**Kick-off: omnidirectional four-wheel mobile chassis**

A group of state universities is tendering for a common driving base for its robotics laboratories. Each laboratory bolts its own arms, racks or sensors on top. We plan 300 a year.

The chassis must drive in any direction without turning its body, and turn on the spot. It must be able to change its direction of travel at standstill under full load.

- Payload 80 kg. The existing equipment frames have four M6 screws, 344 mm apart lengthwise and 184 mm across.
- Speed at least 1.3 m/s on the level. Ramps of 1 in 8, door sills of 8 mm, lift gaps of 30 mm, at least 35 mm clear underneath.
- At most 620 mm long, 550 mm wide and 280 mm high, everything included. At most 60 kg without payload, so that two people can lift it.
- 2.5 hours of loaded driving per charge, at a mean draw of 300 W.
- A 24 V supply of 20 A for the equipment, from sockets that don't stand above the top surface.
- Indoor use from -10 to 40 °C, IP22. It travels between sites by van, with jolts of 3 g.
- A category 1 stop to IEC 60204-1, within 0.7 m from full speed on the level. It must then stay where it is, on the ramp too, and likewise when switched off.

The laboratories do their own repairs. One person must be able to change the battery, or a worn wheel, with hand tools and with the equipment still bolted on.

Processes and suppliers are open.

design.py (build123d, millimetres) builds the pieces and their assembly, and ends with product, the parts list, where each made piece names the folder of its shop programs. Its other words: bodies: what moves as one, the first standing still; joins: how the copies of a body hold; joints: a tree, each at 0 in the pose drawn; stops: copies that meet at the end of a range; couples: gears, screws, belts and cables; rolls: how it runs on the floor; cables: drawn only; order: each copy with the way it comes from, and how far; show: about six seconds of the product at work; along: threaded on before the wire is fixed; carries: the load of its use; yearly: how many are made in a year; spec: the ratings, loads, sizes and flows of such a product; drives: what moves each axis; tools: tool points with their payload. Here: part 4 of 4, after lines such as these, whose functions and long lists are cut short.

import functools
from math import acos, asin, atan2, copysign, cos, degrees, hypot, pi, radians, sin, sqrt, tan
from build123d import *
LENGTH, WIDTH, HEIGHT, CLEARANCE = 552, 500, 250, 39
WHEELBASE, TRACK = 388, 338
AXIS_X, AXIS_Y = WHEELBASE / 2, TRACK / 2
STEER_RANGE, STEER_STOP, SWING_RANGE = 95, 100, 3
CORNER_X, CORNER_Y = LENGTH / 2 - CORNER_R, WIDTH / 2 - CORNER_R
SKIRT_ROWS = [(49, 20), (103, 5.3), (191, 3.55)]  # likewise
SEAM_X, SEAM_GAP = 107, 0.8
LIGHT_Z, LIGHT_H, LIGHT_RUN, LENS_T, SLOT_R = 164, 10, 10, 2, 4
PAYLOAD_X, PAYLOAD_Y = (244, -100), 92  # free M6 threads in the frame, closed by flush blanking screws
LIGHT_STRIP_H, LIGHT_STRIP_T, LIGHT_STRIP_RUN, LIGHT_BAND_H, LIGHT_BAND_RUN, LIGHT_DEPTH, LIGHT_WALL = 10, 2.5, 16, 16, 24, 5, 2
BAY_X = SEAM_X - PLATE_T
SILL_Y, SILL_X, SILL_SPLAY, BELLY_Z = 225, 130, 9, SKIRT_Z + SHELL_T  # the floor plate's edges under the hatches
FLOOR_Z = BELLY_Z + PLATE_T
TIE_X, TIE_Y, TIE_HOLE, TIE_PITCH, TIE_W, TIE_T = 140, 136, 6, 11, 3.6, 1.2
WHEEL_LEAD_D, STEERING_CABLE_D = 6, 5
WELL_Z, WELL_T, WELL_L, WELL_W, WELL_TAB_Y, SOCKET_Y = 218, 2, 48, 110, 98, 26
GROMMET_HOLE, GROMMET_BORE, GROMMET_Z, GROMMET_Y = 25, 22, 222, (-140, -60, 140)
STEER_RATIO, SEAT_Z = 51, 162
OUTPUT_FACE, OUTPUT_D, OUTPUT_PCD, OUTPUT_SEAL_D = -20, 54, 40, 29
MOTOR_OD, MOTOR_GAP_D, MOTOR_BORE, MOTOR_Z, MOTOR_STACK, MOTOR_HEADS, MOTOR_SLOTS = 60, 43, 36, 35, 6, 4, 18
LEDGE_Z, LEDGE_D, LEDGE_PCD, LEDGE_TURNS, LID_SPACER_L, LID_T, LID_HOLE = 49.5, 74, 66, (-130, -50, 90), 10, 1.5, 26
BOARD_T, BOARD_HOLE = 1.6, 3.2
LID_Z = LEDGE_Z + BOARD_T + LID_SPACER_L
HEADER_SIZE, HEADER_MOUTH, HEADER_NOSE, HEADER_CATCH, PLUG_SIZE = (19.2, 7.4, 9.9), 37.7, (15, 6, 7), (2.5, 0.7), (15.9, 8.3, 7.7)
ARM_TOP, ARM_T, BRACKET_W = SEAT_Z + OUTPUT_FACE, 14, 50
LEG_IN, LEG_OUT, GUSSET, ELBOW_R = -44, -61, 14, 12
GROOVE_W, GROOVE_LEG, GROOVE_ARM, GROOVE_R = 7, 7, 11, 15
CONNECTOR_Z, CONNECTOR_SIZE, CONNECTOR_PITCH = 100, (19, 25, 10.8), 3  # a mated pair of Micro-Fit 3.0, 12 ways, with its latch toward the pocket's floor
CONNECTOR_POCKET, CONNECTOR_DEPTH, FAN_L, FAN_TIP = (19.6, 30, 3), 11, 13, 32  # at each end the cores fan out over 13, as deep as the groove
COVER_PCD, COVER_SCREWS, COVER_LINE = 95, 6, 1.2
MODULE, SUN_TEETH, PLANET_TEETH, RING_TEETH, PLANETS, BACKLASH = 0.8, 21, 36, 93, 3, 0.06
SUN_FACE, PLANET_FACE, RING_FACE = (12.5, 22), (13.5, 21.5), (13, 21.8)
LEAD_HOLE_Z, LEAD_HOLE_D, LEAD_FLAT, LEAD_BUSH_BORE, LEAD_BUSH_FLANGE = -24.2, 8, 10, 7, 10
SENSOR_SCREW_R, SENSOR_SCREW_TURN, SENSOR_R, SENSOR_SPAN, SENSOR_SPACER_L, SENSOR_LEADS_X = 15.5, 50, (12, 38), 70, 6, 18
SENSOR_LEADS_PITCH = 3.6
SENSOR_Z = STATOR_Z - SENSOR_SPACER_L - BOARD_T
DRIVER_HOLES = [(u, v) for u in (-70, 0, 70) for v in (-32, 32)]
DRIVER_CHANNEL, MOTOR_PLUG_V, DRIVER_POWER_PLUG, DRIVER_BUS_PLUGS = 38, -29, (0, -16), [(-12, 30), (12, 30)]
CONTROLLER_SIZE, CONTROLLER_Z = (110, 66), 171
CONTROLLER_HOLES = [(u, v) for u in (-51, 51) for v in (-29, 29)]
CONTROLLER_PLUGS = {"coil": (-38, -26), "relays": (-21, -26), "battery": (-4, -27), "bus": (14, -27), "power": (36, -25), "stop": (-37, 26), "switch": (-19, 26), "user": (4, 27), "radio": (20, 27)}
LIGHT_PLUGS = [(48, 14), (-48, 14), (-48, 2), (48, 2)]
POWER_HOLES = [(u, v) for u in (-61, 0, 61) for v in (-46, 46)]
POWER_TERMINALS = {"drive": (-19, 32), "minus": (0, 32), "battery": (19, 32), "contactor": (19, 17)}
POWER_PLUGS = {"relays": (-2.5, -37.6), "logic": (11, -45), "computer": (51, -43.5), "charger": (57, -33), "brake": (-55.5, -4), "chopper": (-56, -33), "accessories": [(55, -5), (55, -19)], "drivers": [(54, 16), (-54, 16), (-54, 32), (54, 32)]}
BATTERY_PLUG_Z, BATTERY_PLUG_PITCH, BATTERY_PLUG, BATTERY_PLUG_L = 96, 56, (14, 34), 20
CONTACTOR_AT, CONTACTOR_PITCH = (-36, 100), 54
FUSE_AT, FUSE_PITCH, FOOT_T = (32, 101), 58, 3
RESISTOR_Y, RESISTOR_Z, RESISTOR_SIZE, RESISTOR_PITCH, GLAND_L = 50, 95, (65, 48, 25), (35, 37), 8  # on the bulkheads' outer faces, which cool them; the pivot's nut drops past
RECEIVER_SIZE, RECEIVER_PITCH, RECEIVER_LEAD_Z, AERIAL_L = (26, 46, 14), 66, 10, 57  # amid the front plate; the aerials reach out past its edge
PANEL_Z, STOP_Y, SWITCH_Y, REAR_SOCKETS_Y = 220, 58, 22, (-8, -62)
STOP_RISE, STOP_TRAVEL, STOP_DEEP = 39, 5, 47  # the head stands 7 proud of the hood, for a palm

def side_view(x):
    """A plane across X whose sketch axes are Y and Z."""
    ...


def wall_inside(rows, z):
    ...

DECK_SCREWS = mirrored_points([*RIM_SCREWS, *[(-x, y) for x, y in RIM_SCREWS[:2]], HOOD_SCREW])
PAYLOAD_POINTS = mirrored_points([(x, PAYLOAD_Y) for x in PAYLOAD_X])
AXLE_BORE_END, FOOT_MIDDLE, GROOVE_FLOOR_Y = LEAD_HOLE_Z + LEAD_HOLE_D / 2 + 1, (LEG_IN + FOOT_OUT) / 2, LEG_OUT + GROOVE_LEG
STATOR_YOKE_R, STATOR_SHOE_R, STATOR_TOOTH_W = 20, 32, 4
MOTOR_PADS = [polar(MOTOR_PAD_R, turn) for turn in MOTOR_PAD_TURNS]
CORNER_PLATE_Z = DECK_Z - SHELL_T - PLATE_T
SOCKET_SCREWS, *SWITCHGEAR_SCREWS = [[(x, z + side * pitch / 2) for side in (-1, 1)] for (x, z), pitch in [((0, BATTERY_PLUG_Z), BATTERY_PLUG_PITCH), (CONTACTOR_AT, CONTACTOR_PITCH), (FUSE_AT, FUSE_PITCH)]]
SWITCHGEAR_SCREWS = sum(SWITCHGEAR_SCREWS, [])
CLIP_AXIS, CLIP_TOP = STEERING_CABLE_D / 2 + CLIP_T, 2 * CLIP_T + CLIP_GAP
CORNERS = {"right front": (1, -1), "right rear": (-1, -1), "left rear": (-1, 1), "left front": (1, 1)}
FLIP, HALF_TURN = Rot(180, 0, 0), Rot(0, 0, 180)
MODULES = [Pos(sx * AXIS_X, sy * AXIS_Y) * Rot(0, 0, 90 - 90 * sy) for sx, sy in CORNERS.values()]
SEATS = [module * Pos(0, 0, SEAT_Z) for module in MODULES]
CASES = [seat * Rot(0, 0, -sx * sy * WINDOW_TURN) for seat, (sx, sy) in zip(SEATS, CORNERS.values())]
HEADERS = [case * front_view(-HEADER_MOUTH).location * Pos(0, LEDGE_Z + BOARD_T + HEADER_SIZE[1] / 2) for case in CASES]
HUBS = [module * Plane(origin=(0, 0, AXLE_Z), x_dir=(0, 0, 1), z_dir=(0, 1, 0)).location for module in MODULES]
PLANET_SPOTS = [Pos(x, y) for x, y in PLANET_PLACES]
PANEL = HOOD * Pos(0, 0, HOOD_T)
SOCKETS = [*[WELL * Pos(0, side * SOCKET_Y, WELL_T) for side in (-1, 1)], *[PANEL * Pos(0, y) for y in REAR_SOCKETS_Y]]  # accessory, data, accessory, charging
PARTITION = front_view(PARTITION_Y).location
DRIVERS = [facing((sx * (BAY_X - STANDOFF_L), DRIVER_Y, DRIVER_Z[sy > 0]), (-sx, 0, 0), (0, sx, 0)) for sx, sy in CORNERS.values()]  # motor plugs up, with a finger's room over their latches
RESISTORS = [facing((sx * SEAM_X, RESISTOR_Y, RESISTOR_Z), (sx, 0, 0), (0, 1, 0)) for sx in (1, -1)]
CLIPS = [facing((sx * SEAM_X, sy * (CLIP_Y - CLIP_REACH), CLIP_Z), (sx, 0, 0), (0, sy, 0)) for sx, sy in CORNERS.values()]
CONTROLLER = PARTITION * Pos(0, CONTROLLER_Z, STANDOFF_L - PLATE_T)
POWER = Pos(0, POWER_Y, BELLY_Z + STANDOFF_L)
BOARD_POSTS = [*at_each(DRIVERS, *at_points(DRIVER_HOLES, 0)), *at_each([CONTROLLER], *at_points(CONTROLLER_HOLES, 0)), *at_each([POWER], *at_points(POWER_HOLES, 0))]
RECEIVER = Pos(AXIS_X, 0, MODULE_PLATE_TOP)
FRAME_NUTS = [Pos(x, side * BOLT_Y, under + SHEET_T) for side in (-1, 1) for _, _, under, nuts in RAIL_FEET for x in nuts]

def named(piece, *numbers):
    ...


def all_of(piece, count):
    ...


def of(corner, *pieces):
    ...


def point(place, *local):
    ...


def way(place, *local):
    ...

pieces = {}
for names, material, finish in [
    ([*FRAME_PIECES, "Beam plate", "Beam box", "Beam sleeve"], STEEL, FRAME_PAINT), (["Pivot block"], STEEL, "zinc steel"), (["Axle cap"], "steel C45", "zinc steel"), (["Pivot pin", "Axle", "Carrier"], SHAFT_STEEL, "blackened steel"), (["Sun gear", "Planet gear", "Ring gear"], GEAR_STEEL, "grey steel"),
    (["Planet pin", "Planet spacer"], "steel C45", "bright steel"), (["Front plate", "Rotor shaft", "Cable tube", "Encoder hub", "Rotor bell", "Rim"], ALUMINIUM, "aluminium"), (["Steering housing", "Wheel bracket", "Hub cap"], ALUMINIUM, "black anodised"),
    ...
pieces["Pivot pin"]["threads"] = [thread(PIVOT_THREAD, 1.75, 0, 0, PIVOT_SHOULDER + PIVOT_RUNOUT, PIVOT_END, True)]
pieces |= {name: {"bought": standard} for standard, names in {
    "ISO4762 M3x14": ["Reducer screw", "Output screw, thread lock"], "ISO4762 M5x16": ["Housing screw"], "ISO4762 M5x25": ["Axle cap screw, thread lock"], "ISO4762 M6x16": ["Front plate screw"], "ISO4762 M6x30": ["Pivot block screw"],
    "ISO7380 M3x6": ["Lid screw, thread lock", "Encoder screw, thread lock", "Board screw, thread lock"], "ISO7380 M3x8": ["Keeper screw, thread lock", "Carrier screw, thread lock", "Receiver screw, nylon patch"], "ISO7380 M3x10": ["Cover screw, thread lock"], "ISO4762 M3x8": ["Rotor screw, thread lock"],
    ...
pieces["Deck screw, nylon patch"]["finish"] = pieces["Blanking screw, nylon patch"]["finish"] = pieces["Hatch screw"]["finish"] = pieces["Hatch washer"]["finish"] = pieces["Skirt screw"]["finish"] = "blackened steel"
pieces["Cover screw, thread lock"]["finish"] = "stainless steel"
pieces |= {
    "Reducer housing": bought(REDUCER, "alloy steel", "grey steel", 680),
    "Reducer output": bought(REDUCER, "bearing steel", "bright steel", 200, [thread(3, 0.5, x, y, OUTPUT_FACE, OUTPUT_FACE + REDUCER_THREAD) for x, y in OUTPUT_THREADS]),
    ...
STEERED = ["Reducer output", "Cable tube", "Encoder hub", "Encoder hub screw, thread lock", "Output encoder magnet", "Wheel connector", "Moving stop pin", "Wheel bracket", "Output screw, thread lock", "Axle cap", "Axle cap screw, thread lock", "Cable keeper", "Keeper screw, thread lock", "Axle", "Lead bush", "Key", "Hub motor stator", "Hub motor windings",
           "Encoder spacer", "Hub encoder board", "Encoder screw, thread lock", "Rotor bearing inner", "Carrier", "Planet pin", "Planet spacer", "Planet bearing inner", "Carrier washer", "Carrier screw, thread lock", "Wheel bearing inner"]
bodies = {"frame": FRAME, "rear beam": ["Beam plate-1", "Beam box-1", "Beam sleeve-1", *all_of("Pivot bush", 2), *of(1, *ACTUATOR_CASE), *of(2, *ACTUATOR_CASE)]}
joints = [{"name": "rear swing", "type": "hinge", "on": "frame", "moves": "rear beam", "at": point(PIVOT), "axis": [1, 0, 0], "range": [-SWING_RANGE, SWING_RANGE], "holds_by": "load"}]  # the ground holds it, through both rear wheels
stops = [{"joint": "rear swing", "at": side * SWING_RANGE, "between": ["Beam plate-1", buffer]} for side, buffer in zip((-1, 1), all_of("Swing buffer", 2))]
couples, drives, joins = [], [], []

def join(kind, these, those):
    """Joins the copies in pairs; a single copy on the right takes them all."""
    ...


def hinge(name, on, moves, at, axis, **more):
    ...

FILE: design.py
for c, corner in enumerate(CORNERS):
    carrier, module = "frame" if CORNERS[corner][0] > 0 else "rear beam", f"{corner} module"
    bodies[module] = of(c, *STEERED)
    bodies[f"{corner} steering rotor"] = of(c, "Reducer input", "Rotor shaft", "Rotor screw, thread lock", "Steering motor rotor", "Motor encoder magnet")
    bodies[f"{corner} wheel"] = of(c, "Rim", "Tyre", "Ring gear", "Wheel cover", "Wheel bearing outer", "Cover screw, thread lock", "Hub cap")
    bodies[f"{corner} hub rotor"] = of(c, "Hub motor rotor", "Rotor bell", "Rotor bearing outer", "Sun gear")
    hinge(f"{corner} steering", carrier, module, point(SEATS[c], 0, 0, OUTPUT_FACE), [0, 0, 1], range=[-STEER_RANGE, STEER_RANGE])
    hinge(f"{corner} steering rotor", carrier, f"{corner} steering rotor", point(SEATS[c], 0, 0, MOTOR_Z), [0, 0, 1])
    hinge(f"{corner} wheel", module, f"{corner} wheel", point(HUBS[c]), [0, 1, 0])
    hinge(f"{corner} hub rotor", module, f"{corner} hub rotor", point(HUBS[c]), [0, 1, 0])
    couples.append({"follows": f"{corner} steering rotor", "drive": f"{corner} steering", "ratio": STEER_RATIO, "between": of(c, "Reducer input", "Reducer output"), "unit": True})
    for k, (planet, outer) in enumerate(zip(of(c, "Planet gear"), of(c, "Planet bearing outer"))):
        name = f"{corner} planet {k + 1}"
        bodies[name] = [planet, outer]
        hinge(name, module, name, point(HUBS[c] * PLANET_SPOTS[k], 0, 0, sum(PLANET_FACE) / 2), [0, 1, 0])
        couples.append({"follows": name, "drive": f"{corner} wheel", "ratio": RING_TEETH / PLANET_TEETH, "between": [planet, *of(c, "Ring gear")]})
        couples.append({"follows": f"{corner} hub rotor", "drive": name, "ratio": -PLANET_TEETH / SUN_TEETH, "between": [*of(c, "Sun gear"), planet]})
    drives.append({"joint": f"{corner} steering", "by": of(c, "Steering motor stator", "Steering motor rotor"), "rated": 5.4, "peak": 18, "speed": 353})
    drives.append({"joint": f"{corner} wheel", "by": of(c, "Hub motor stator", "Hub motor rotor"), "rated": 6, "peak": 15, "speed": 1375})
    for kind, piece, into in [("press", "Fixed stop pin", "Steering housing"), ("glue", "Steering motor stator", "Steering housing"), ("glue", "Steering motor rotor", "Rotor shaft"), ("glue", "Motor encoder magnet", "Rotor shaft"),
                              ("glue", "Output encoder magnet", "Encoder hub"), ("glue", "Cable tube", "Wheel bracket"), ("press", "Moving stop pin", "Wheel bracket"), ("glue", "Hub motor stator", "Axle"),
                              ("glue", "Rotor bearing inner", "Axle"), ("press", "Rotor bearing outer", "Rotor bell"), ("glue", "Hub motor rotor", "Rotor bell"), ("press", "Sun gear", "Rotor bell"),
                              ("press", "Planet pin", "Carrier"), ("glue", "Lead bush", "Axle"), ("press", "Planet bearing outer", "Planet gear"), ("press", "Ring gear", "Rim"),
                              ("overmould", "Tyre", "Rim"), ("press", "Wheel bearing outer", "Wheel cover"), ("solder", "Steering socket", "Steering encoder board"), ("snap", "Steering plug", "Steering socket")]:
        join(kind, of(c, piece), of(c, into))
    join("glue", of(c, "Hub cap"), of(c, "Wheel cover")[:1])

for name, moving, fixed, y, travel in [("stop button", "Emergency stop head-1", "Emergency stop body-1", STOP_Y, STOP_TRAVEL), ("power button", "Power switch button-1", "Power switch body-1", SWITCH_Y, 2.5)]:
    bodies[name] = [moving]
    joints.append({"name": name, "type": "slide", "on": "frame", "moves": name, "at": point(PANEL, 0, y, 0), "axis": [1, 0, 0], "range": [0, travel], "holds_by": [moving, fixed]})  # each latches by itself

for bulkhead in all_of("Bulkhead", 2):  # MIG fillet welds, on the side away from the driver trays
    join("weld", ["Floor plate-1", "Partition-1", "Left longitudinal-1", "Right longitudinal-1", *all_of("Lintel", 2)], [bulkhead])
join("weld", ["Partition-1"], ["Floor plate-1"])
join("weld", all_of("Battery guide", 2), all_of("Bulkhead", 2))
join("weld", all_of("Lug", 4), [*all_of("Bulkhead", 2), "Left longitudinal-1", "Right longitudinal-1"])
join("weld", all_of("Corner plate", 4), named("Bulkhead", 1, 2, 2, 1))
join("weld", all_of("Corner plate", 4), ["Right longitudinal-1"] * 2 + ["Left longitudinal-1"] * 2)
join("weld", ["Left longitudinal-1", "Right longitudinal-1"], ["Socket well-1"])
join("weld", ["Beam plate-1", "Beam sleeve-1"], ["Beam box-1"])
join("press", all_of("Pivot bush", 2), ["Beam sleeve-1"])
STANDOFFS = all_of("Standoff", len(BOARD_POSTS))
DRIVER_TRAYS = [f"{'Front' if sx > 0 else 'Rear'} driver tray-1" for sx, _ in CORNERS.values()]
STANDOFF_WALLS = [*[tray for tray in DRIVER_TRAYS for _ in DRIVER_HOLES], *["Partition-1"] * len(CONTROLLER_HOLES), *["Floor plate-1"] * len(POWER_HOLES)]
RAILS, RAIL_NUTS = ["Right longitudinal-1", "Left longitudinal-1"], len(FRAME_NUTS) // 2
join("weld", all_of("Stiffener", 2), RAILS)
join("press", all_of("Frame nut", len(FRAME_NUTS)), [rail for rail in RAILS for _ in range(RAIL_NUTS)])
join("press", all_of("Payload nut", len(PAYLOAD_POINTS)), [rail for rail in RAILS for _ in PAYLOAD_X])
join("press", all_of("Deck nut", 2), ["Rear panel-1"])
join("press", STANDOFFS, STANDOFF_WALLS)
join("snap", all_of("Grommet", 6), named("Bulkhead", 1, 1, 1, 2, 2, 2))
join("tie", all_of("Cable tie", 4), all_of("Corner plate", 4))
join("glue", all_of("Swing buffer", 2), RAILS)
join("glue", ["Skirt-1", *all_of("Front lens", 2), "Oval window-1", "Badge-1"], ["Front cowl-1"])
join("glue", ["Rear cowl-1", *all_of("Rear lens", 2)], ["Skirt-2"])
join("glue", all_of("Light carrier", 4), named("Skirt", 1, 2, 2, 1))
join("glue", all_of("Light strip", 4), all_of("Light carrier", 4))
HATCH_COWLS = ["Left hatch cowl-1", "Right hatch cowl-1"]
for inner in (HATCH_COWLS, all_of("Hatch pad", 2), all_of("Hatch cleat", 2)):
    join("glue", inner, all_of("Hatch panel", 2))
join("glue", all_of("Latch block", 2), HATCH_COWLS)
join("glue", all_of("Hatch magnet", 2), all_of("Latch block", 2))


# ---- Order of assembly
def put(what, start=None, travel=0):
    return {"put": [what] if isinstance(what, str) else what, **({"from": list(start), "travel": travel} if start else {})}


def put_by(what, *moves):
    return {"put": [what] if isinstance(what, str) else what, "path": [list(move) for move in moves]}


def group(name, *steps):
    return {"group": name, "steps": list(steps)}


ABOVE, BELOW, AHEAD, BEHIND, LEFT, RIGHT = (0, 0, 1), (0, 0, -1), (1, 0, 0), (-1, 0, 0), (0, 1, 0), (0, -1, 0)


def corner_steps(c, corner):
    """The groups that end in that corner's complete module."""
    out, inboard = way(HUBS[c], 0, 0, 1), way(HUBS[c], 0, 0, -1)
    pairs = lambda bearing: [list(rings) for rings in zip(of(c, f"{bearing} inner"), of(c, f"{bearing} outer"))]
    covers, screws = of(c, "Wheel cover"), of(c, "Cover screw, thread lock")
    return [
        group(f"{corner} hub rotor", put(of(c, "Rotor bell")), put(of(c, "Sun gear"), out, 20), *[put(rings, inboard, 20) for rings in pairs("Rotor bearing")[::-1]], put(of(c, "Hub motor rotor"), inboard, 20)),
        *[group(f"{corner} planet {k + 1}", put(planet), put(rings, inboard, 12), put(pin, inboard, 20), put(spacer, out, 12))
          for k, (planet, rings, pin, spacer) in enumerate(zip(of(c, "Planet gear"), pairs("Planet bearing"), of(c, "Planet pin"), of(c, "Planet spacer")))],
        group(f"{corner} carrier", put(of(c, "Carrier")), *[put(f"@{corner} planet {k + 1}", inboard, 15) for k in range(PLANETS)]),
        group(f"{corner} stator", put(of(c, "Hub motor stator", "Hub motor windings")), put(of(c, "Encoder spacer"), inboard, 15), put(of(c, "Hub encoder board"), inboard, 10), put(of(c, "Encoder screw, thread lock"), inboard, 12)),
        group(f"{corner} rim", put(of(c, "Rim")), put(of(c, "Tyre"), out, 60), put(of(c, "Ring gear"), out, 25)),  # the tyre is vulcanised on the rim in its mould
        group(f"{corner} outer cover", put(covers[0]), put(pairs("Wheel bearing")[0], inboard, 25)),
        group(f"{corner} inner cover", put(covers[1]), put(pairs("Wheel bearing")[1], out, 25)),
        group(f"{corner} hub", put(of(c, "Axle")), put(of(c, "Lead bush"), ABOVE, 10), put(of(c, "Key"), ABOVE, 12), put(f"@{corner} stator", out, 75), put(f"@{corner} hub rotor", out, 70), put(f"@{corner} carrier", out, 35),
              put(of(c, "Carrier washer"), out, 10), put(of(c, "Carrier screw, thread lock"), out, 15), put(f"@{corner} rim", out, 80), put(f"@{corner} outer cover", out, 30), put(screws[:COVER_SCREWS], out, 30),
              put(f"@{corner} inner cover", inboard, 50), put(screws[COVER_SCREWS:], inboard, 50), put(of(c, "Hub cap"), out, 10)),
        group(f"{corner} steering rotor", put(of(c, "Rotor shaft")), put(of(c, "Steering motor rotor"), ABOVE, 20)),
        group(f"{corner} encoder board", put(of(c, "Steering encoder board")), put(of(c, "Steering socket"), ABOVE, 10)),
        group(f"{corner} encoder hub", put(of(c, "Encoder hub")), put(of(c, "Output encoder magnet"), BELOW, 10)),
        group(f"{corner} bracket", put(of(c, "Wheel bracket")), put(of(c, "Cable tube"), ABOVE, 20), put(of(c, "Moving stop pin"), ABOVE, 95)),
        group(f"{corner} module", put(of(c, "Steering housing")), put(of(c, "Fixed stop pin"), BELOW, 15), put(of(c, "Steering motor stator", "Steering motor windings"), ABOVE, 40),
              put(of(c, "Reducer housing", "Reducer output", "Reducer input"), BELOW, 50), put(of(c, "Reducer screw"), BELOW, 30), put(f"@{corner} steering rotor", ABOVE, 40), put(of(c, "Rotor screw, thread lock"), ABOVE, 40), put(of(c, "Motor encoder magnet"), ABOVE, 20),
              put(f"@{corner} bracket", BELOW, 90), put(of(c, "Output screw, thread lock"), BELOW, 90), put(f"@{corner} encoder board", ABOVE, 15), put(of(c, "Lid spacer"), ABOVE, 25),
              put(f"@{corner} encoder hub", ABOVE, 15), put(of(c, "Encoder hub screw, thread lock"), way(CASES[c], 1, 0, 0), 65), put(of(c, "Steering lid"), ABOVE, 10), put(of(c, "Lid screw, thread lock"), ABOVE, 12), put(f"@{corner} hub", BELOW, 75), put(of(c, "Axle cap"), BELOW, 60), put(of(c, "Axle cap screw, thread lock"), BELOW, 75),
              put(of(c, "Wheel connector"), inboard, 15), put(of(c, "Cable keeper"), inboard, 20), put(of(c, "Keeper screw, thread lock"), inboard, 15)),
    ]


def mount_modules(*numbers):
    return [step for c in numbers for step in (put(f"@{list(CORNERS)[c]} module", BELOW, 65), put(of(c, "Housing screw"), ABOVE, 70))]


def hatch_steps(k, side, name):
    swing = {"at": [0, side * SILL_Y, FLOOR_Z], "axis": [-side, 0, 0], "angle": 8}
    return [group(name, put(f"Hatch panel-{k}"), put(HATCH_COWLS[k - 1], (0, side, 0), 20), put(f"Hatch pad-{k}", (0, side, 0), 20), put(f"Hatch cleat-{k}", (0, -side, 0), 20), put(f"Latch block-{k}", (0, -side, 0), 40), put(f"Hatch magnet-{k}", (0, -side, 0), 15)),
            {**put_by(f"@{name}", (0, side, 5), (0, side * 50, 0)), "turn": swing}, put(f"Hatch washer-{k}", (0, side, 0), 45), put(f"Hatch screw-{k}", (0, side, 0), 45)]


def on_wall_of(wall, copies_on_posts):
    return [copy for copy, its_wall in zip(copies_on_posts, STANDOFF_WALLS) if its_wall == wall]


BOARD_SCREWS = all_of("Board screw, thread lock", len(BOARD_POSTS))


def rail_group(k, side):
    """Its clinch nuts are pressed in before it is welded."""
    inward = (0, -side * 40, 0)
    return group(f"rail {k + 1}", put(RAILS[k]), put_by(named("Frame nut", *range(k * RAIL_NUTS + 1, (k + 1) * RAIL_NUTS + 1)), (0, 0, 8), inward), put_by(named("Payload nut", 2 * k + 1, 2 * k + 2), (0, 0, -8), inward),
                 put_by(f"Stiffener-{k + 1}", inward))


def tray_steps(name, back):
    tray, inward = f"{name} driver tray-1", [-v for v in back]
    boards = [f"Driver board-{c + 1}" for c, its_tray in enumerate(DRIVER_TRAYS) if its_tray == tray]
    return [group(f"{name.lower()} drivers", put(tray), put(on_wall_of(tray, STANDOFFS), back, 15), put(boards, inward, 30), put(on_wall_of(tray, BOARD_SCREWS), inward, 30)), put(f"@{name.lower()} drivers", RIGHT, 190)]


def light_steps(c):
    sx, sy = list(CORNERS.values())[c]
    return [group(f"light {c + 1}", put(f"Light carrier-{c + 1}"), put(f"Light strip-{c + 1}", BELOW, 20)), put(f"@light {c + 1}", (-sx, -sy, 0), 150)]


LIGHTS = [light_steps(c) for c in range(len(CORNERS))]
order = [
    group("floor", put("Floor plate-1"), put(on_wall_of("Floor plate-1", STANDOFFS), BELOW, 15)), group("partition", put("Partition-1"), put(on_wall_of("Partition-1", STANDOFFS), LEFT, 45)), rail_group(0, -1), rail_group(1, 1),
    group("walls", put("@partition"), put("Bulkhead-1", AHEAD, 20), put("Bulkhead-2", BEHIND, 20), put_by("Lug-1", (-8, 0, 0), (0, 70, 0)), put_by("Lug-2", (8, 0, 0), (0, 70, 0))),
    put("@floor"), put("@walls", ABOVE, 20), put(all_of("Battery guide", 2), LEFT, 300), put(all_of("Lintel", 2), ABOVE, 25),
    put("@rail 1", ABOVE, 80), put("@rail 2", ABOVE, 80), put(named("Lug", 3, 4), BEHIND, 20), put_by("Socket well-1", (0, 0, -5), (130, 0, 0)), put(all_of("Corner plate", 4), ABOVE, 20),
    put(named("Grommet", 1, 2, 3), AHEAD, 15), put(named("Grommet", 4, 5, 6), BEHIND, 15), put(all_of("Swing buffer", 2) + all_of("Swing stop screw, thread lock", 2), BELOW, 140),
    *[put(named(piece, *numbers), side, 40) for piece in ("Cable clip", "Clip screw, thread lock") for numbers, side in (((1, 4), AHEAD), ((2, 3), BEHIND))],
    put("Chopper resistor-1", AHEAD, 40), put("Brake resistor-1", BEHIND, 40), put(named("Resistor screw, thread lock", 1, 2, 3, 4), AHEAD, 40), put(named("Resistor screw, thread lock", 5, 6, 7, 8), BEHIND, 40),
    put("Controller board-1", RIGHT, 190), put(on_wall_of("Partition-1", BOARD_SCREWS), RIGHT, 190), put_by(["Battery socket-1", *all_of("Socket bush", 2)], (0, -10, 0), (0, 0, 5), (0, -180, 0)), put(["Contactor-1", "Main fuse-1"], RIGHT, 190),
    put(all_of("Socket screw, nylon patch", 2) + all_of("Switchgear screw, nylon patch", len(SWITCHGEAR_SCREWS)), RIGHT, 190), put_by("Power board-1", (0, 0, 5), (0, -140, 0)), put(on_wall_of("Floor plate-1", BOARD_SCREWS), ABOVE, 190),
    *tray_steps("Front", AHEAD), *tray_steps("Rear", BEHIND), put(all_of("Tray screw, nylon patch", 4), RIGHT, 30),
    put(["Accessory socket-1", "Data socket-1"], ABOVE, 50), put(named("Socket nut", 1, 2), BELOW, 220), put(["Metal socket cap-1", "Round socket cap-1"], ABOVE, 30),
    *[step for c, corner in enumerate(CORNERS) for step in corner_steps(c, corner)],
    group("front axle", put("Front plate-1"), put("Radio receiver-1", ABOVE, 20), put(all_of("Receiver screw, nylon patch", 2), ABOVE, 25), *mount_modules(0, 3)), put("@front axle", BELOW, 190), put(all_of("Front plate screw", 4), BELOW, 190),
    group("rear axle", put("Beam box-1"), put("Beam sleeve-1", BEHIND, 60), put("Beam plate-1", ABOVE, 20), put("Pivot bush-1", BEHIND, 50), put("Pivot bush-2", AHEAD, 50), *mount_modules(1, 2),
          put("Pivot block-1", AHEAD, 60), put("Pivot block-2", BEHIND, 60), put("Pivot pin-1", BEHIND, 140), put(all_of("Pivot set screw, thread lock", 2), BELOW, 40), put("Pivot washer-1", AHEAD, 40), put("Pivot lock nut-1", AHEAD, 40)),
    put("@rear axle", BELOW, 190), put(all_of("Pivot block screw", 4), BELOW, 200), {**put(all_of("Cable tie", 4)), "in_place": "tied"},
    *[put(of(c, "Steering plug"), way(header, 0, 0, 1), 20) for c, header in enumerate(HEADERS)],
    group("rear panel", put("Rear panel-1"), put_by(all_of("Deck nut", 2), (0, 0, -8), (-35, 0, 0)), put(["Emergency stop body-1", "Emergency stop head-1"], BEHIND, 80), put(["Power switch body-1", "Power switch button-1", "Accessory socket-2", "Charging socket-1"], BEHIND, 70),
          put(["Emergency stop nut-1", "Power switch nut-1", *named("Socket nut", 3, 4)], AHEAD, 50), put("Emergency stop contacts-1", AHEAD, 60), put(["Metal socket cap-2", "Round socket cap-2"], BEHIND, 35)),
    put("@rear panel", BEHIND, 85), put(all_of("Panel screw, thread lock", 4), BEHIND, 50),
    put("Battery-1", LEFT, 320), put(all_of("Battery screw, thread lock", 4), LEFT, 60),
    *[built for built, _ in LIGHTS],
    group("front shell", put("Skirt-1"), LIGHTS[0][1], LIGHTS[3][1], put("Front cowl-1", ABOVE, 55),
          put("Front lens-1", (1, -1, 0), 40), put("Front lens-2", (1, 1, 0), 40), put(["Oval window-1", "Badge-1"], AHEAD, 25)),
    group("rear shell", put("Skirt-2"), LIGHTS[1][1], LIGHTS[2][1], put("Rear cowl-1", ABOVE, 20), put("Rear lens-1", (-1, -1, 0), 40), put("Rear lens-2", (-1, 1, 0), 40)),
    put("@front shell", AHEAD, 180), put("@rear shell", BEHIND, 180), put(all_of("Skirt washer", 4), BELOW, 65), put(all_of("Skirt screw", 4), BELOW, 65), put("Deck-1", ABOVE, 20), put(all_of("Deck screw, nylon patch", len(DECK_SCREWS)) + all_of("Blanking screw, nylon patch", len(PAYLOAD_POINTS)), ABOVE, 20),
    *hatch_steps(1, 1, "battery hatch"), *hatch_steps(2, -1, "electrics hatch"),
]


# ---- Harness
# Battery 25.6 V (29.2 V full), 40 Ah: 75 A drawer socket, 70 A main fuse, then 10 mm2 leads to the screw terminals of the power board, and from there through the contactor and back. Every thinner lead starts at a fuse on that board.
#   Drive rail, 24 V, 38 A rated: contactor, four 15 A fuses, one lead to each driver board, which limits its draw to 15 A. The motors' peak currents flow only at low speed, where the rail gives a part of them.
#     Each driver board makes its own 12 V for the gates, 5 V for the steering encoders and 3.3 V, from that rail or from the bus cable's keep-alive core. Its first channel drives that corner's hub motor (7 A, 17 A peak)
#     and reads the hub encoder board by the wheel lead; its second drives the steering motor (2.5 A, 8 A peak) and reads both steering encoders by the steering cable.
#     From 31.5 V a chopper burns what a full or cold battery refuses: up to 500 W, through a 15 A fuse, in the chopper resistor. The brake resistor has a 30 A fuse and a larger plug.
#   Logic rail, 24 V, 1.2 A: 3 A fuse, controller board, power switch. That board makes 5 V for the receiver and 3.3 V, keeps the drivers alive, and switches the four light strips, both relays and the contactor.
#   Accessory rail, 24 V, 25 A: behind the contactor, accessory relay, 25 A fuse, top and rear accessory socket. The controller reads the relay's output, and a welded relay keeps the contactor open.
#   Computer rail, 24 V, 4 A: 5 A fuse, a transistor that follows the power switch, two pairs of the data socket's pins. The stop button leaves it on, for the payload's computer and sensors.
#   The charging socket feeds in through a 15 A fuse of its own, 10 A.
# Cables are multi-core and carry their own returns, which meet at the power board's minus; no current passes through the frame. No lead fits a wrong socket of the controller board. The plugs in the electrics bay aren't drawn
# Start: the run relay takes the brake resistor off the drive rail and precharges it; the contactor closes once the rail has risen, or else the relay drops again.
# Stop, category 1 of IEC 60204-1. The power switch, the stop button's first contact and a latch lie in series; when any of them opens,
#   at once the accessory relay drops and the drivers' enable line falls. Each hub drive then ramps down by itself at 2 m/s2, with 4.5 A at most: 0.75 s and 0.56 m from full speed, a third of what tips the rated load;
#   after 2 s a timer that needs no software cuts the coils of contactor and run relay. At rest the hub bridges short their windings, on the keep-alive supply.
#   The stop button's second contact clears the latch, and that takes the gate supply from all four steering bridges: no wheel is steered after it. Releasing the button restores nothing until the operator resets.
#   Only the power switch leaves the steering its 2 s, in which the wheels go into the parked X that holds the chassis on a ramp without power.
# Whenever the run relay is off, a blown fuse or a battery cut-out included, the hub motors brake through their bridges' diodes into the brake resistor, with 12 A at most. There are no friction brakes and no fans.
# A wheel lead is twelve loose fine-strand cores: two of 0.75 mm2 for each phase, 1.5 across, and six of 1.0 across for the sensors. They pack to 5.1, and to 6 in the braided sleeve that begins above the wheel connector.
#   Its contacts are threaded through the tube and then clicked into that connector, where the hub unplugs.
#   It rises on the steering axis and lies in a loop of 270 degrees on the lid, which opens and closes as the wheel steers: 0.4 m are free between groove and tie.
# A steering cable is plugged in after its axle is mounted. It hangs in a loop that takes the rear beam's swing, and is clipped to the bulkhead.
def cable(diameter, finish, *stages, bend=3):
    """A cable along corner points, given body by body, with a bend of so many diameters at each."""
    marks = [(body, Vector(*p)) for body, points in stages for p in points]
    through = [(marks[0][0], marks[0][1], marks[1][1] - marks[0][1])]
    for (_, before), (body, here), (_, after) in zip(marks, marks[1:], marks[2:]):
        into, out = (here - before).normalized(), (after - here).normalized()
        run = bend * diameter * tan(radians(into.get_angle(out)) / 2)
        through += [(body, here - into * run, into), (body, here + out * run, out)]
    through.append((marks[-1][0], marks[-1][1], marks[-1][1] - marks[-2][1]))
    through = [mark for mark, before in zip(through, [None, *through]) if not before or (mark[1] - before[1]).length > 1]
    return {"d": diameter, "finish": finish, "through": [[body, [round(v, 2) for v in at], [round(v, 3) for v in heading.normalized()]] for body, at, heading in through]}


def plug(place, spot, height, lead):
    """The last two points of a cable that goes straight into a plug."""
    return [point(place, *spot, height + lead), point(place, *spot, height)]


def at_controller(spot):
    return plug(CONTROLLER, spot, 7, 12)


def at_switchgear(x, z, height, lead=20):
    return plug(PARTITION, (x, z), height, lead)


def over_battery(sx, lane, y, z):
    """From the left grommet along the bulkhead, under the longitudinal, and over the partition."""
    return [(sx * lane, y, z), (sx * lane, y, z - 38), (sx * lane, 60, z - 38), (sx * lane, 20, z), (sx * (lane - 20), -20, z), (sx * (lane - 20), -74, z)]


def through_bulkhead(sx, y, z):
    return [(sx * (SEAM_X + 22), GROMMET_Y[1] + y, GROMMET_Z + z), (sx * (BAY_X - 24), GROMMET_Y[1] + y, GROMMET_Z + z)]


BLACK, RED, GREY = "black rubber", "red plastic", "grey plastic"
PHASES = ["yellow plastic", "green plastic", "blue plastic"]
# A hub's cores: diameter, colour, place in the bundle (across, toward the outside of its bends), the connector's column and row, and a sensor core's pad
HUB_CORES = [*[(1.5, colour, (1.6 * (k - 1), out), (column, row), None) for k, (colour, column) in enumerate(zip(PHASES, (0, 3, 5))) for row, out in enumerate((0.35, 1.9))],
             *[(1, GREY, place, contact, pad) for pad, (place, contact) in enumerate([((-1.65, -1), (1, 1)), ((-0.55, -2.05), (1, 0)), ((-0.55, -1), (2, 1)), ((0.55, -1), (4, 1)), ((0.55, -2.05), (2, 0)), ((1.65, -1), (4, 0))])]]
GROOVE_Y, GROOVE_Z, CONTACTS_Y = GROOVE_FLOOR_Y - WHEEL_LEAD_D / 2, ARM_TOP - GROOVE_ARM + WHEEL_LEAD_D / 2, GROOVE_FLOOR_Y - 1.2
LOOP_R, LOOP_Z, RISER_Y = 36, SEAT_Z + LID_Z + LID_T + 7, 2.9


def hub_core(c, across, out, column, row, pad):
    """From the windings or the encoder board, through bush, axle and groove, to its contact in the wheel connector."""
    level, run, contact_z = LEAD_HOLE_Z + out, LEG_OUT + GROOVE_LEG / 2 - out, CONNECTOR_Z - CONNECTOR_SIZE[1] / 2
    if pad is None:
        start = [(STATOR_YOKE_R + 0.3, 1.5 * across, level + 1.5), (LEAD_FLAT + 2, across, level)]
    else:
        y = SENSOR_LEADS_PITCH * (pad - 2.5)
        start = [(SENSOR_LEADS_X, y, SENSOR_Z + BOARD_T + 0.6), (SENSOR_LEADS_X - 3, (across + y) / 2, LEAD_HOLE_Z + 0.8), (LEAD_FLAT + 1.5, across, level)]
    x, y = CONNECTOR_PITCH * (column - 2.5), CONTACTS_Y - CONNECTOR_PITCH * row
    fan = [(across, run, contact_z - FAN_L), (x, y, contact_z - 3.5), (x, y, contact_z)]
    return [*[point(HUBS[c], *p) for p in (*start, (-out, across, level), (-out, across, run))], *[point(MODULES[c], *p) for p in fan]]


cables = []

for c, (corner, (sx, sy)) in enumerate(CORNERS.items()):
    carrier, module, hole = "frame" if sx > 0 else "rear beam", f"{corner} module", sy * GROMMET_Y[2]
    inside = lambda lane, y, z, x: over_battery(sx, lane, y, z) + [(sx * (lane - 26), -86, z - 55)] if sy > 0 else [(sx * x, y, z)]
    tied = [(sx * (TIE_X + run), sy * TIE_Y, CORNER_PLATE_Z - WHEEL_LEAD_D / 2 - 0.1) for run in (12, -8)]
    groove = [point(MODULES[c], 0, y, z) for y, z in ((GROOVE_Y, CONNECTOR_Z + CONNECTOR_SIZE[1] / 2), (GROOVE_Y, GROOVE_Z), (RISER_Y, GROOVE_Z))]
    loop = [(sx * (AXIS_X + i * LOOP_R), sy * (AXIS_Y + j * LOOP_R), LOOP_Z) for i, j in ((0, 0), (-1, 0), (-1, 1), (1, 1), (1, -1))]
    plugged = [point(HEADERS[c], 0, 0, PLUG_SIZE[2] + run) for run in (0, 30)]
    clipped = [point(CLIPS[c], 0, sx * sy * rise, CLIP_AXIS) for rise in (-24, 12)]
    cables += [
        cable(WHEEL_LEAD_D, BLACK, (module, groove), (carrier, loop),
              ("frame", [*tied, (sx * (SEAM_X + 11), hole, GROMMET_Z + 5), *inside(86, hole, GROMMET_Z + 5, 58), *plug(DRIVERS[c], (-DRIVER_CHANNEL, MOTOR_PLUG_V), 12, 21)])),
        cable(STEERING_CABLE_D, GREY, (carrier, plugged),
              ("frame", [(sx * (SEAM_X + 14), plugged[1][1], clipped[0][2]), *clipped, (sx * (SEAM_X + 25), hole - sy * 4, GROMMET_Z - 3), *inside(92, hole - sy * 4, GROMMET_Z - 3, 62), *plug(DRIVERS[c], (DRIVER_CHANNEL, MOTOR_PLUG_V), 12, 17)])),
        cable(3, BLACK, ("frame", [*[(sx * (CORNER_X - LIGHT_STRIP_RUN - 2), sy * (wall_inside(SKIRT_ROWS, LIGHT_Z) - LIGHT_DEPTH / 2), LIGHT_Z - drop) for drop in (0, 22)], (sx * (SEAM_X + 45), sy * 236, LIGHT_Z - 16), (sx * (SEAM_X + 6), sy * 220, LIGHT_Z + 20),
                                   (sx * (SEAM_X + 14), hole + sy * 4, GROMMET_Z - 3), *(over_battery(sx, 97, hole + 4, GROMMET_Z - 3) if sy > 0 else [(sx * 70, hole - 4, GROMMET_Z - 3), (sx * 50, hole, GROMMET_Z - 25)]), *at_controller(LIGHT_PLUGS[c])])),
        *[cable(diameter, colour, (module, hub_core(c, *place, *contact, pad))) for diameter, colour, place, contact, pad in HUB_CORES],
        *[cable(1.5, colour, (carrier, [point(CASES[c], *pad, z) for z in (MOTOR_Z + MOTOR_STACK + MOTOR_HEADS, LEDGE_Z)])) for colour, pad in zip(PHASES, MOTOR_PADS)],
    ]
    outlet, inlet = point(POWER, *POWER_PLUGS["drivers"][c], 14), point(DRIVERS[c], *DRIVER_POWER_PLUG, 14)
    cables.append(cable(5, RED, ("frame", [outlet, (*outlet[:2], inlet[2]), inlet])))

STUD_Z, POLE = CONTACTOR_AT[1], 17
FUSE_IN, FUSE_OUT = [(FUSE_AT[0], FUSE_AT[1] + side * POLE, 24) for side in (-1, 1)]
TERMINALS = {name: [point(POWER, *spot, 10)] for name, spot in POWER_TERMINALS.items()}
BUS = [[plug(driver, spot, 6, 12) for spot in DRIVER_BUS_PLUGS] for driver in DRIVERS]


def jumper(diameter, finish, start, end, *between):
    return cable(diameter, finish, ("frame", [*start[::-1], *between, *end]))


def from_panel(y, depth):
    return plug(PANEL * FLIP, (0, -y), depth, 30)


def from_well(k):
    return plug(SOCKETS[k] * FLIP, (0, 0), 18, 20.5)


def to_controller(name):
    end = at_controller(CONTROLLER_PLUGS[name])
    return [(*end[0][:2], GROMMET_Z), *end]


def to_power(spot, lead=70):
    return plug(POWER, spot, 14, lead)


def from_resistor(k, name):
    """Its lead runs up the bulkhead, through the middle grommet, and down to the power board."""
    start = plug(RESISTORS[k] * side_view(-RESISTOR_SIZE[0] / 2).location * FLIP, (0, -RESISTOR_SIZE[2] / 2), GLAND_L, 40)
    x, y, z = start[0][0], GROMMET_Y[1] - 6, GROMMET_Z + 1
    return jumper(6, BLACK, start, to_power(POWER_PLUGS[name]), (x, y, z - 35), (x, y, z), (copysign(50, x), y, z), (-30, -105, 185))


cables += [
    jumper(6, RED, at_switchgear(0, BATTERY_PLUG_Z + 12, 26), at_switchgear(*FUSE_IN, 22)),
    jumper(6, RED, at_switchgear(CONTACTOR_AT[0], STUD_Z + 10, 48, 36), TERMINALS["contactor"]),
    jumper(6, RED, at_switchgear(*FUSE_OUT, 32), TERMINALS["battery"]),
    jumper(6, RED, at_switchgear(CONTACTOR_AT[0], STUD_Z - 10, 48, 21), TERMINALS["drive"]),
    jumper(6, BLACK, at_switchgear(0, BATTERY_PLUG_Z - 12, 26, 28), TERMINALS["minus"]),
    jumper(7, RED, from_well(0), to_power(POWER_PLUGS["accessories"][0]), (SEAM_X + 43, GROMMET_Y[1] - 13, WELL_Z - 36.5), (SEAM_X + 22, GROMMET_Y[1] + 1, GROMMET_Z - 4), (62, GROMMET_Y[1] + 1, GROMMET_Z - 4), (44, -105, 185)),
    jumper(7, RED, from_panel(REAR_SOCKETS_Y[0], 18), to_power(POWER_PLUGS["accessories"][1], 60), *through_bulkhead(-1, 4, -4), (10, -68, GROMMET_Z), (34, -105, 185)),
    jumper(5, RED, from_panel(REAR_SOCKETS_Y[1], 18), to_power(POWER_PLUGS["charger"], 50), *through_bulkhead(-1, -3, -6), (-5, -76, GROMMET_Z - 3), (24, -105, 185)),
    from_resistor(0, "chopper"),
    from_resistor(1, "brake"),
    jumper(4, RED, [(x, y - 4, z) for x, y, z in from_well(1)], to_power(POWER_PLUGS["computer"], 40), (SEAM_X + 30, GROMMET_Y[1] + 7, WELL_Z - 37), (SEAM_X + 30, GROMMET_Y[1] + 7, GROMMET_Z - 3), (70, GROMMET_Y[1] + 7, GROMMET_Z - 3), (38, -112, 185)),
    jumper(3, BLACK, from_panel(STOP_Y, STOP_DEEP), to_controller("stop"), *through_bulkhead(-1, 3, 5)),
    jumper(3, BLACK, from_panel(SWITCH_Y, 30), to_controller("switch"), *through_bulkhead(-1, -1, 6)),
    jumper(3, GREY, from_well(1), to_controller("user"), (SEAM_X + 14, GROMMET_Y[1] + 7, WELL_Z - 37), (SEAM_X + 14, GROMMET_Y[1] + 7, GROMMET_Z + 2), (BAY_X - 24, GROMMET_Y[1] + 7, GROMMET_Z + 2)),
    jumper(3, GREY, [point(RECEIVER, 0, -RECEIVER_SIZE[1] / 2 - lead, RECEIVER_LEAD_Z) for lead in (27, 0)], to_controller("radio"), (SEAM_X + 60, GROMMET_Y[1] - 10, WELL_Z - 18), (SEAM_X + 18, GROMMET_Y[1], GROMMET_Z + 6), (BAY_X - 24, GROMMET_Y[1], GROMMET_Z + 6)),
    jumper(4, RED, plug(POWER, POWER_PLUGS["logic"], 8, 76), at_controller(CONTROLLER_PLUGS["power"])),
    jumper(5, BLACK, plug(POWER, POWER_PLUGS["relays"], 8, 76), plug(CONTROLLER, CONTROLLER_PLUGS["relays"], 7, 16)),
    cable(3, GREY, ("frame", [*at_switchgear(-6, BATTERY_PLUG_Z + 6, 26, 19)[::-1], *plug(CONTROLLER, CONTROLLER_PLUGS["battery"], 7, 32)]), bend=5),  # the battery's screened data lead
    jumper(3, BLACK, at_switchgear(CONTACTOR_AT[0] - 12, STUD_Z + 12, 42, 10), at_controller(CONTROLLER_PLUGS["coil"]), (CONTACTOR_AT[0] - 12, -107, CONTROLLER_Z - 26)),
    jumper(4, GREY, BUS[0][0], at_controller(CONTROLLER_PLUGS["bus"]), (CONTROLLER_PLUGS["bus"][0], -115, CONTROLLER_Z - 27)),
    jumper(4, GREY, BUS[0][1], BUS[3][1]),
    jumper(4, GREY, BUS[3][0], BUS[2][1], (62, BUS[3][0][0][1], 135), (-62, BUS[2][1][0][1], 135)),
    jumper(4, GREY, BUS[2][0], BUS[1][0]),
]

SPIN = degrees(atan2(WHEELBASE, TRACK))
PARK = 90 - SPIN


def steer(*angles):
    return {f"{corner} steering": angle for corner, angle in zip(CORNERS, angles)}


product = {
    "name": "Four-wheel-steered omnidirectional mobile robot chassis",
    "yearly": 300,
    "pieces": pieces,
    "bodies": bodies,
    "joins": joins,
    "joints": joints,
    "stops": stops,
    "couples": couples,
    "drives": drives,
    "tools": [{"on": "Deck-1", "at": [0, 0, HEIGHT], "payload_kg": 80}],
    "carries": [{"on": ["Deck-1"], "newtons": 785}],
    "rolls": {"along": [1, 0, 0], "wheels": [[f"{corner} wheel", *of(c, "Tyre")] for c, corner in enumerate(CORNERS)]},
    "cables": cables,
    "order": order,
    "show": [
        {"move": {"roll": 350}, "seconds": 1.3},
        {"move": steer(13, -13, -21, 21), "seconds": 0.6},  # Ackermann
        {"move": steer(SPIN, -SPIN, SPIN, -SPIN), "seconds": 0.8},  # on the spot
        {"move": steer(90, 90, 90, 90), "seconds": 1},  # sideways
        {"move": steer(-PARK, PARK, -PARK, PARK), "seconds": 1},  # parked
        {"move": steer(0, 0, 0, 0), "seconds": 0.6},
        {"move": {"roll": 0}, "seconds": 1.3},
    ],
    "spec": {"size": [LENGTH, WIDTH, HEIGHT], "grams": 53000, "volts": 24, "watts": 300, "ip": 22, "run_hours": 2.5, "celsius": [-10, 40]},  # size: the body, without the stop button's head; watts: the mean draw when loaded
}
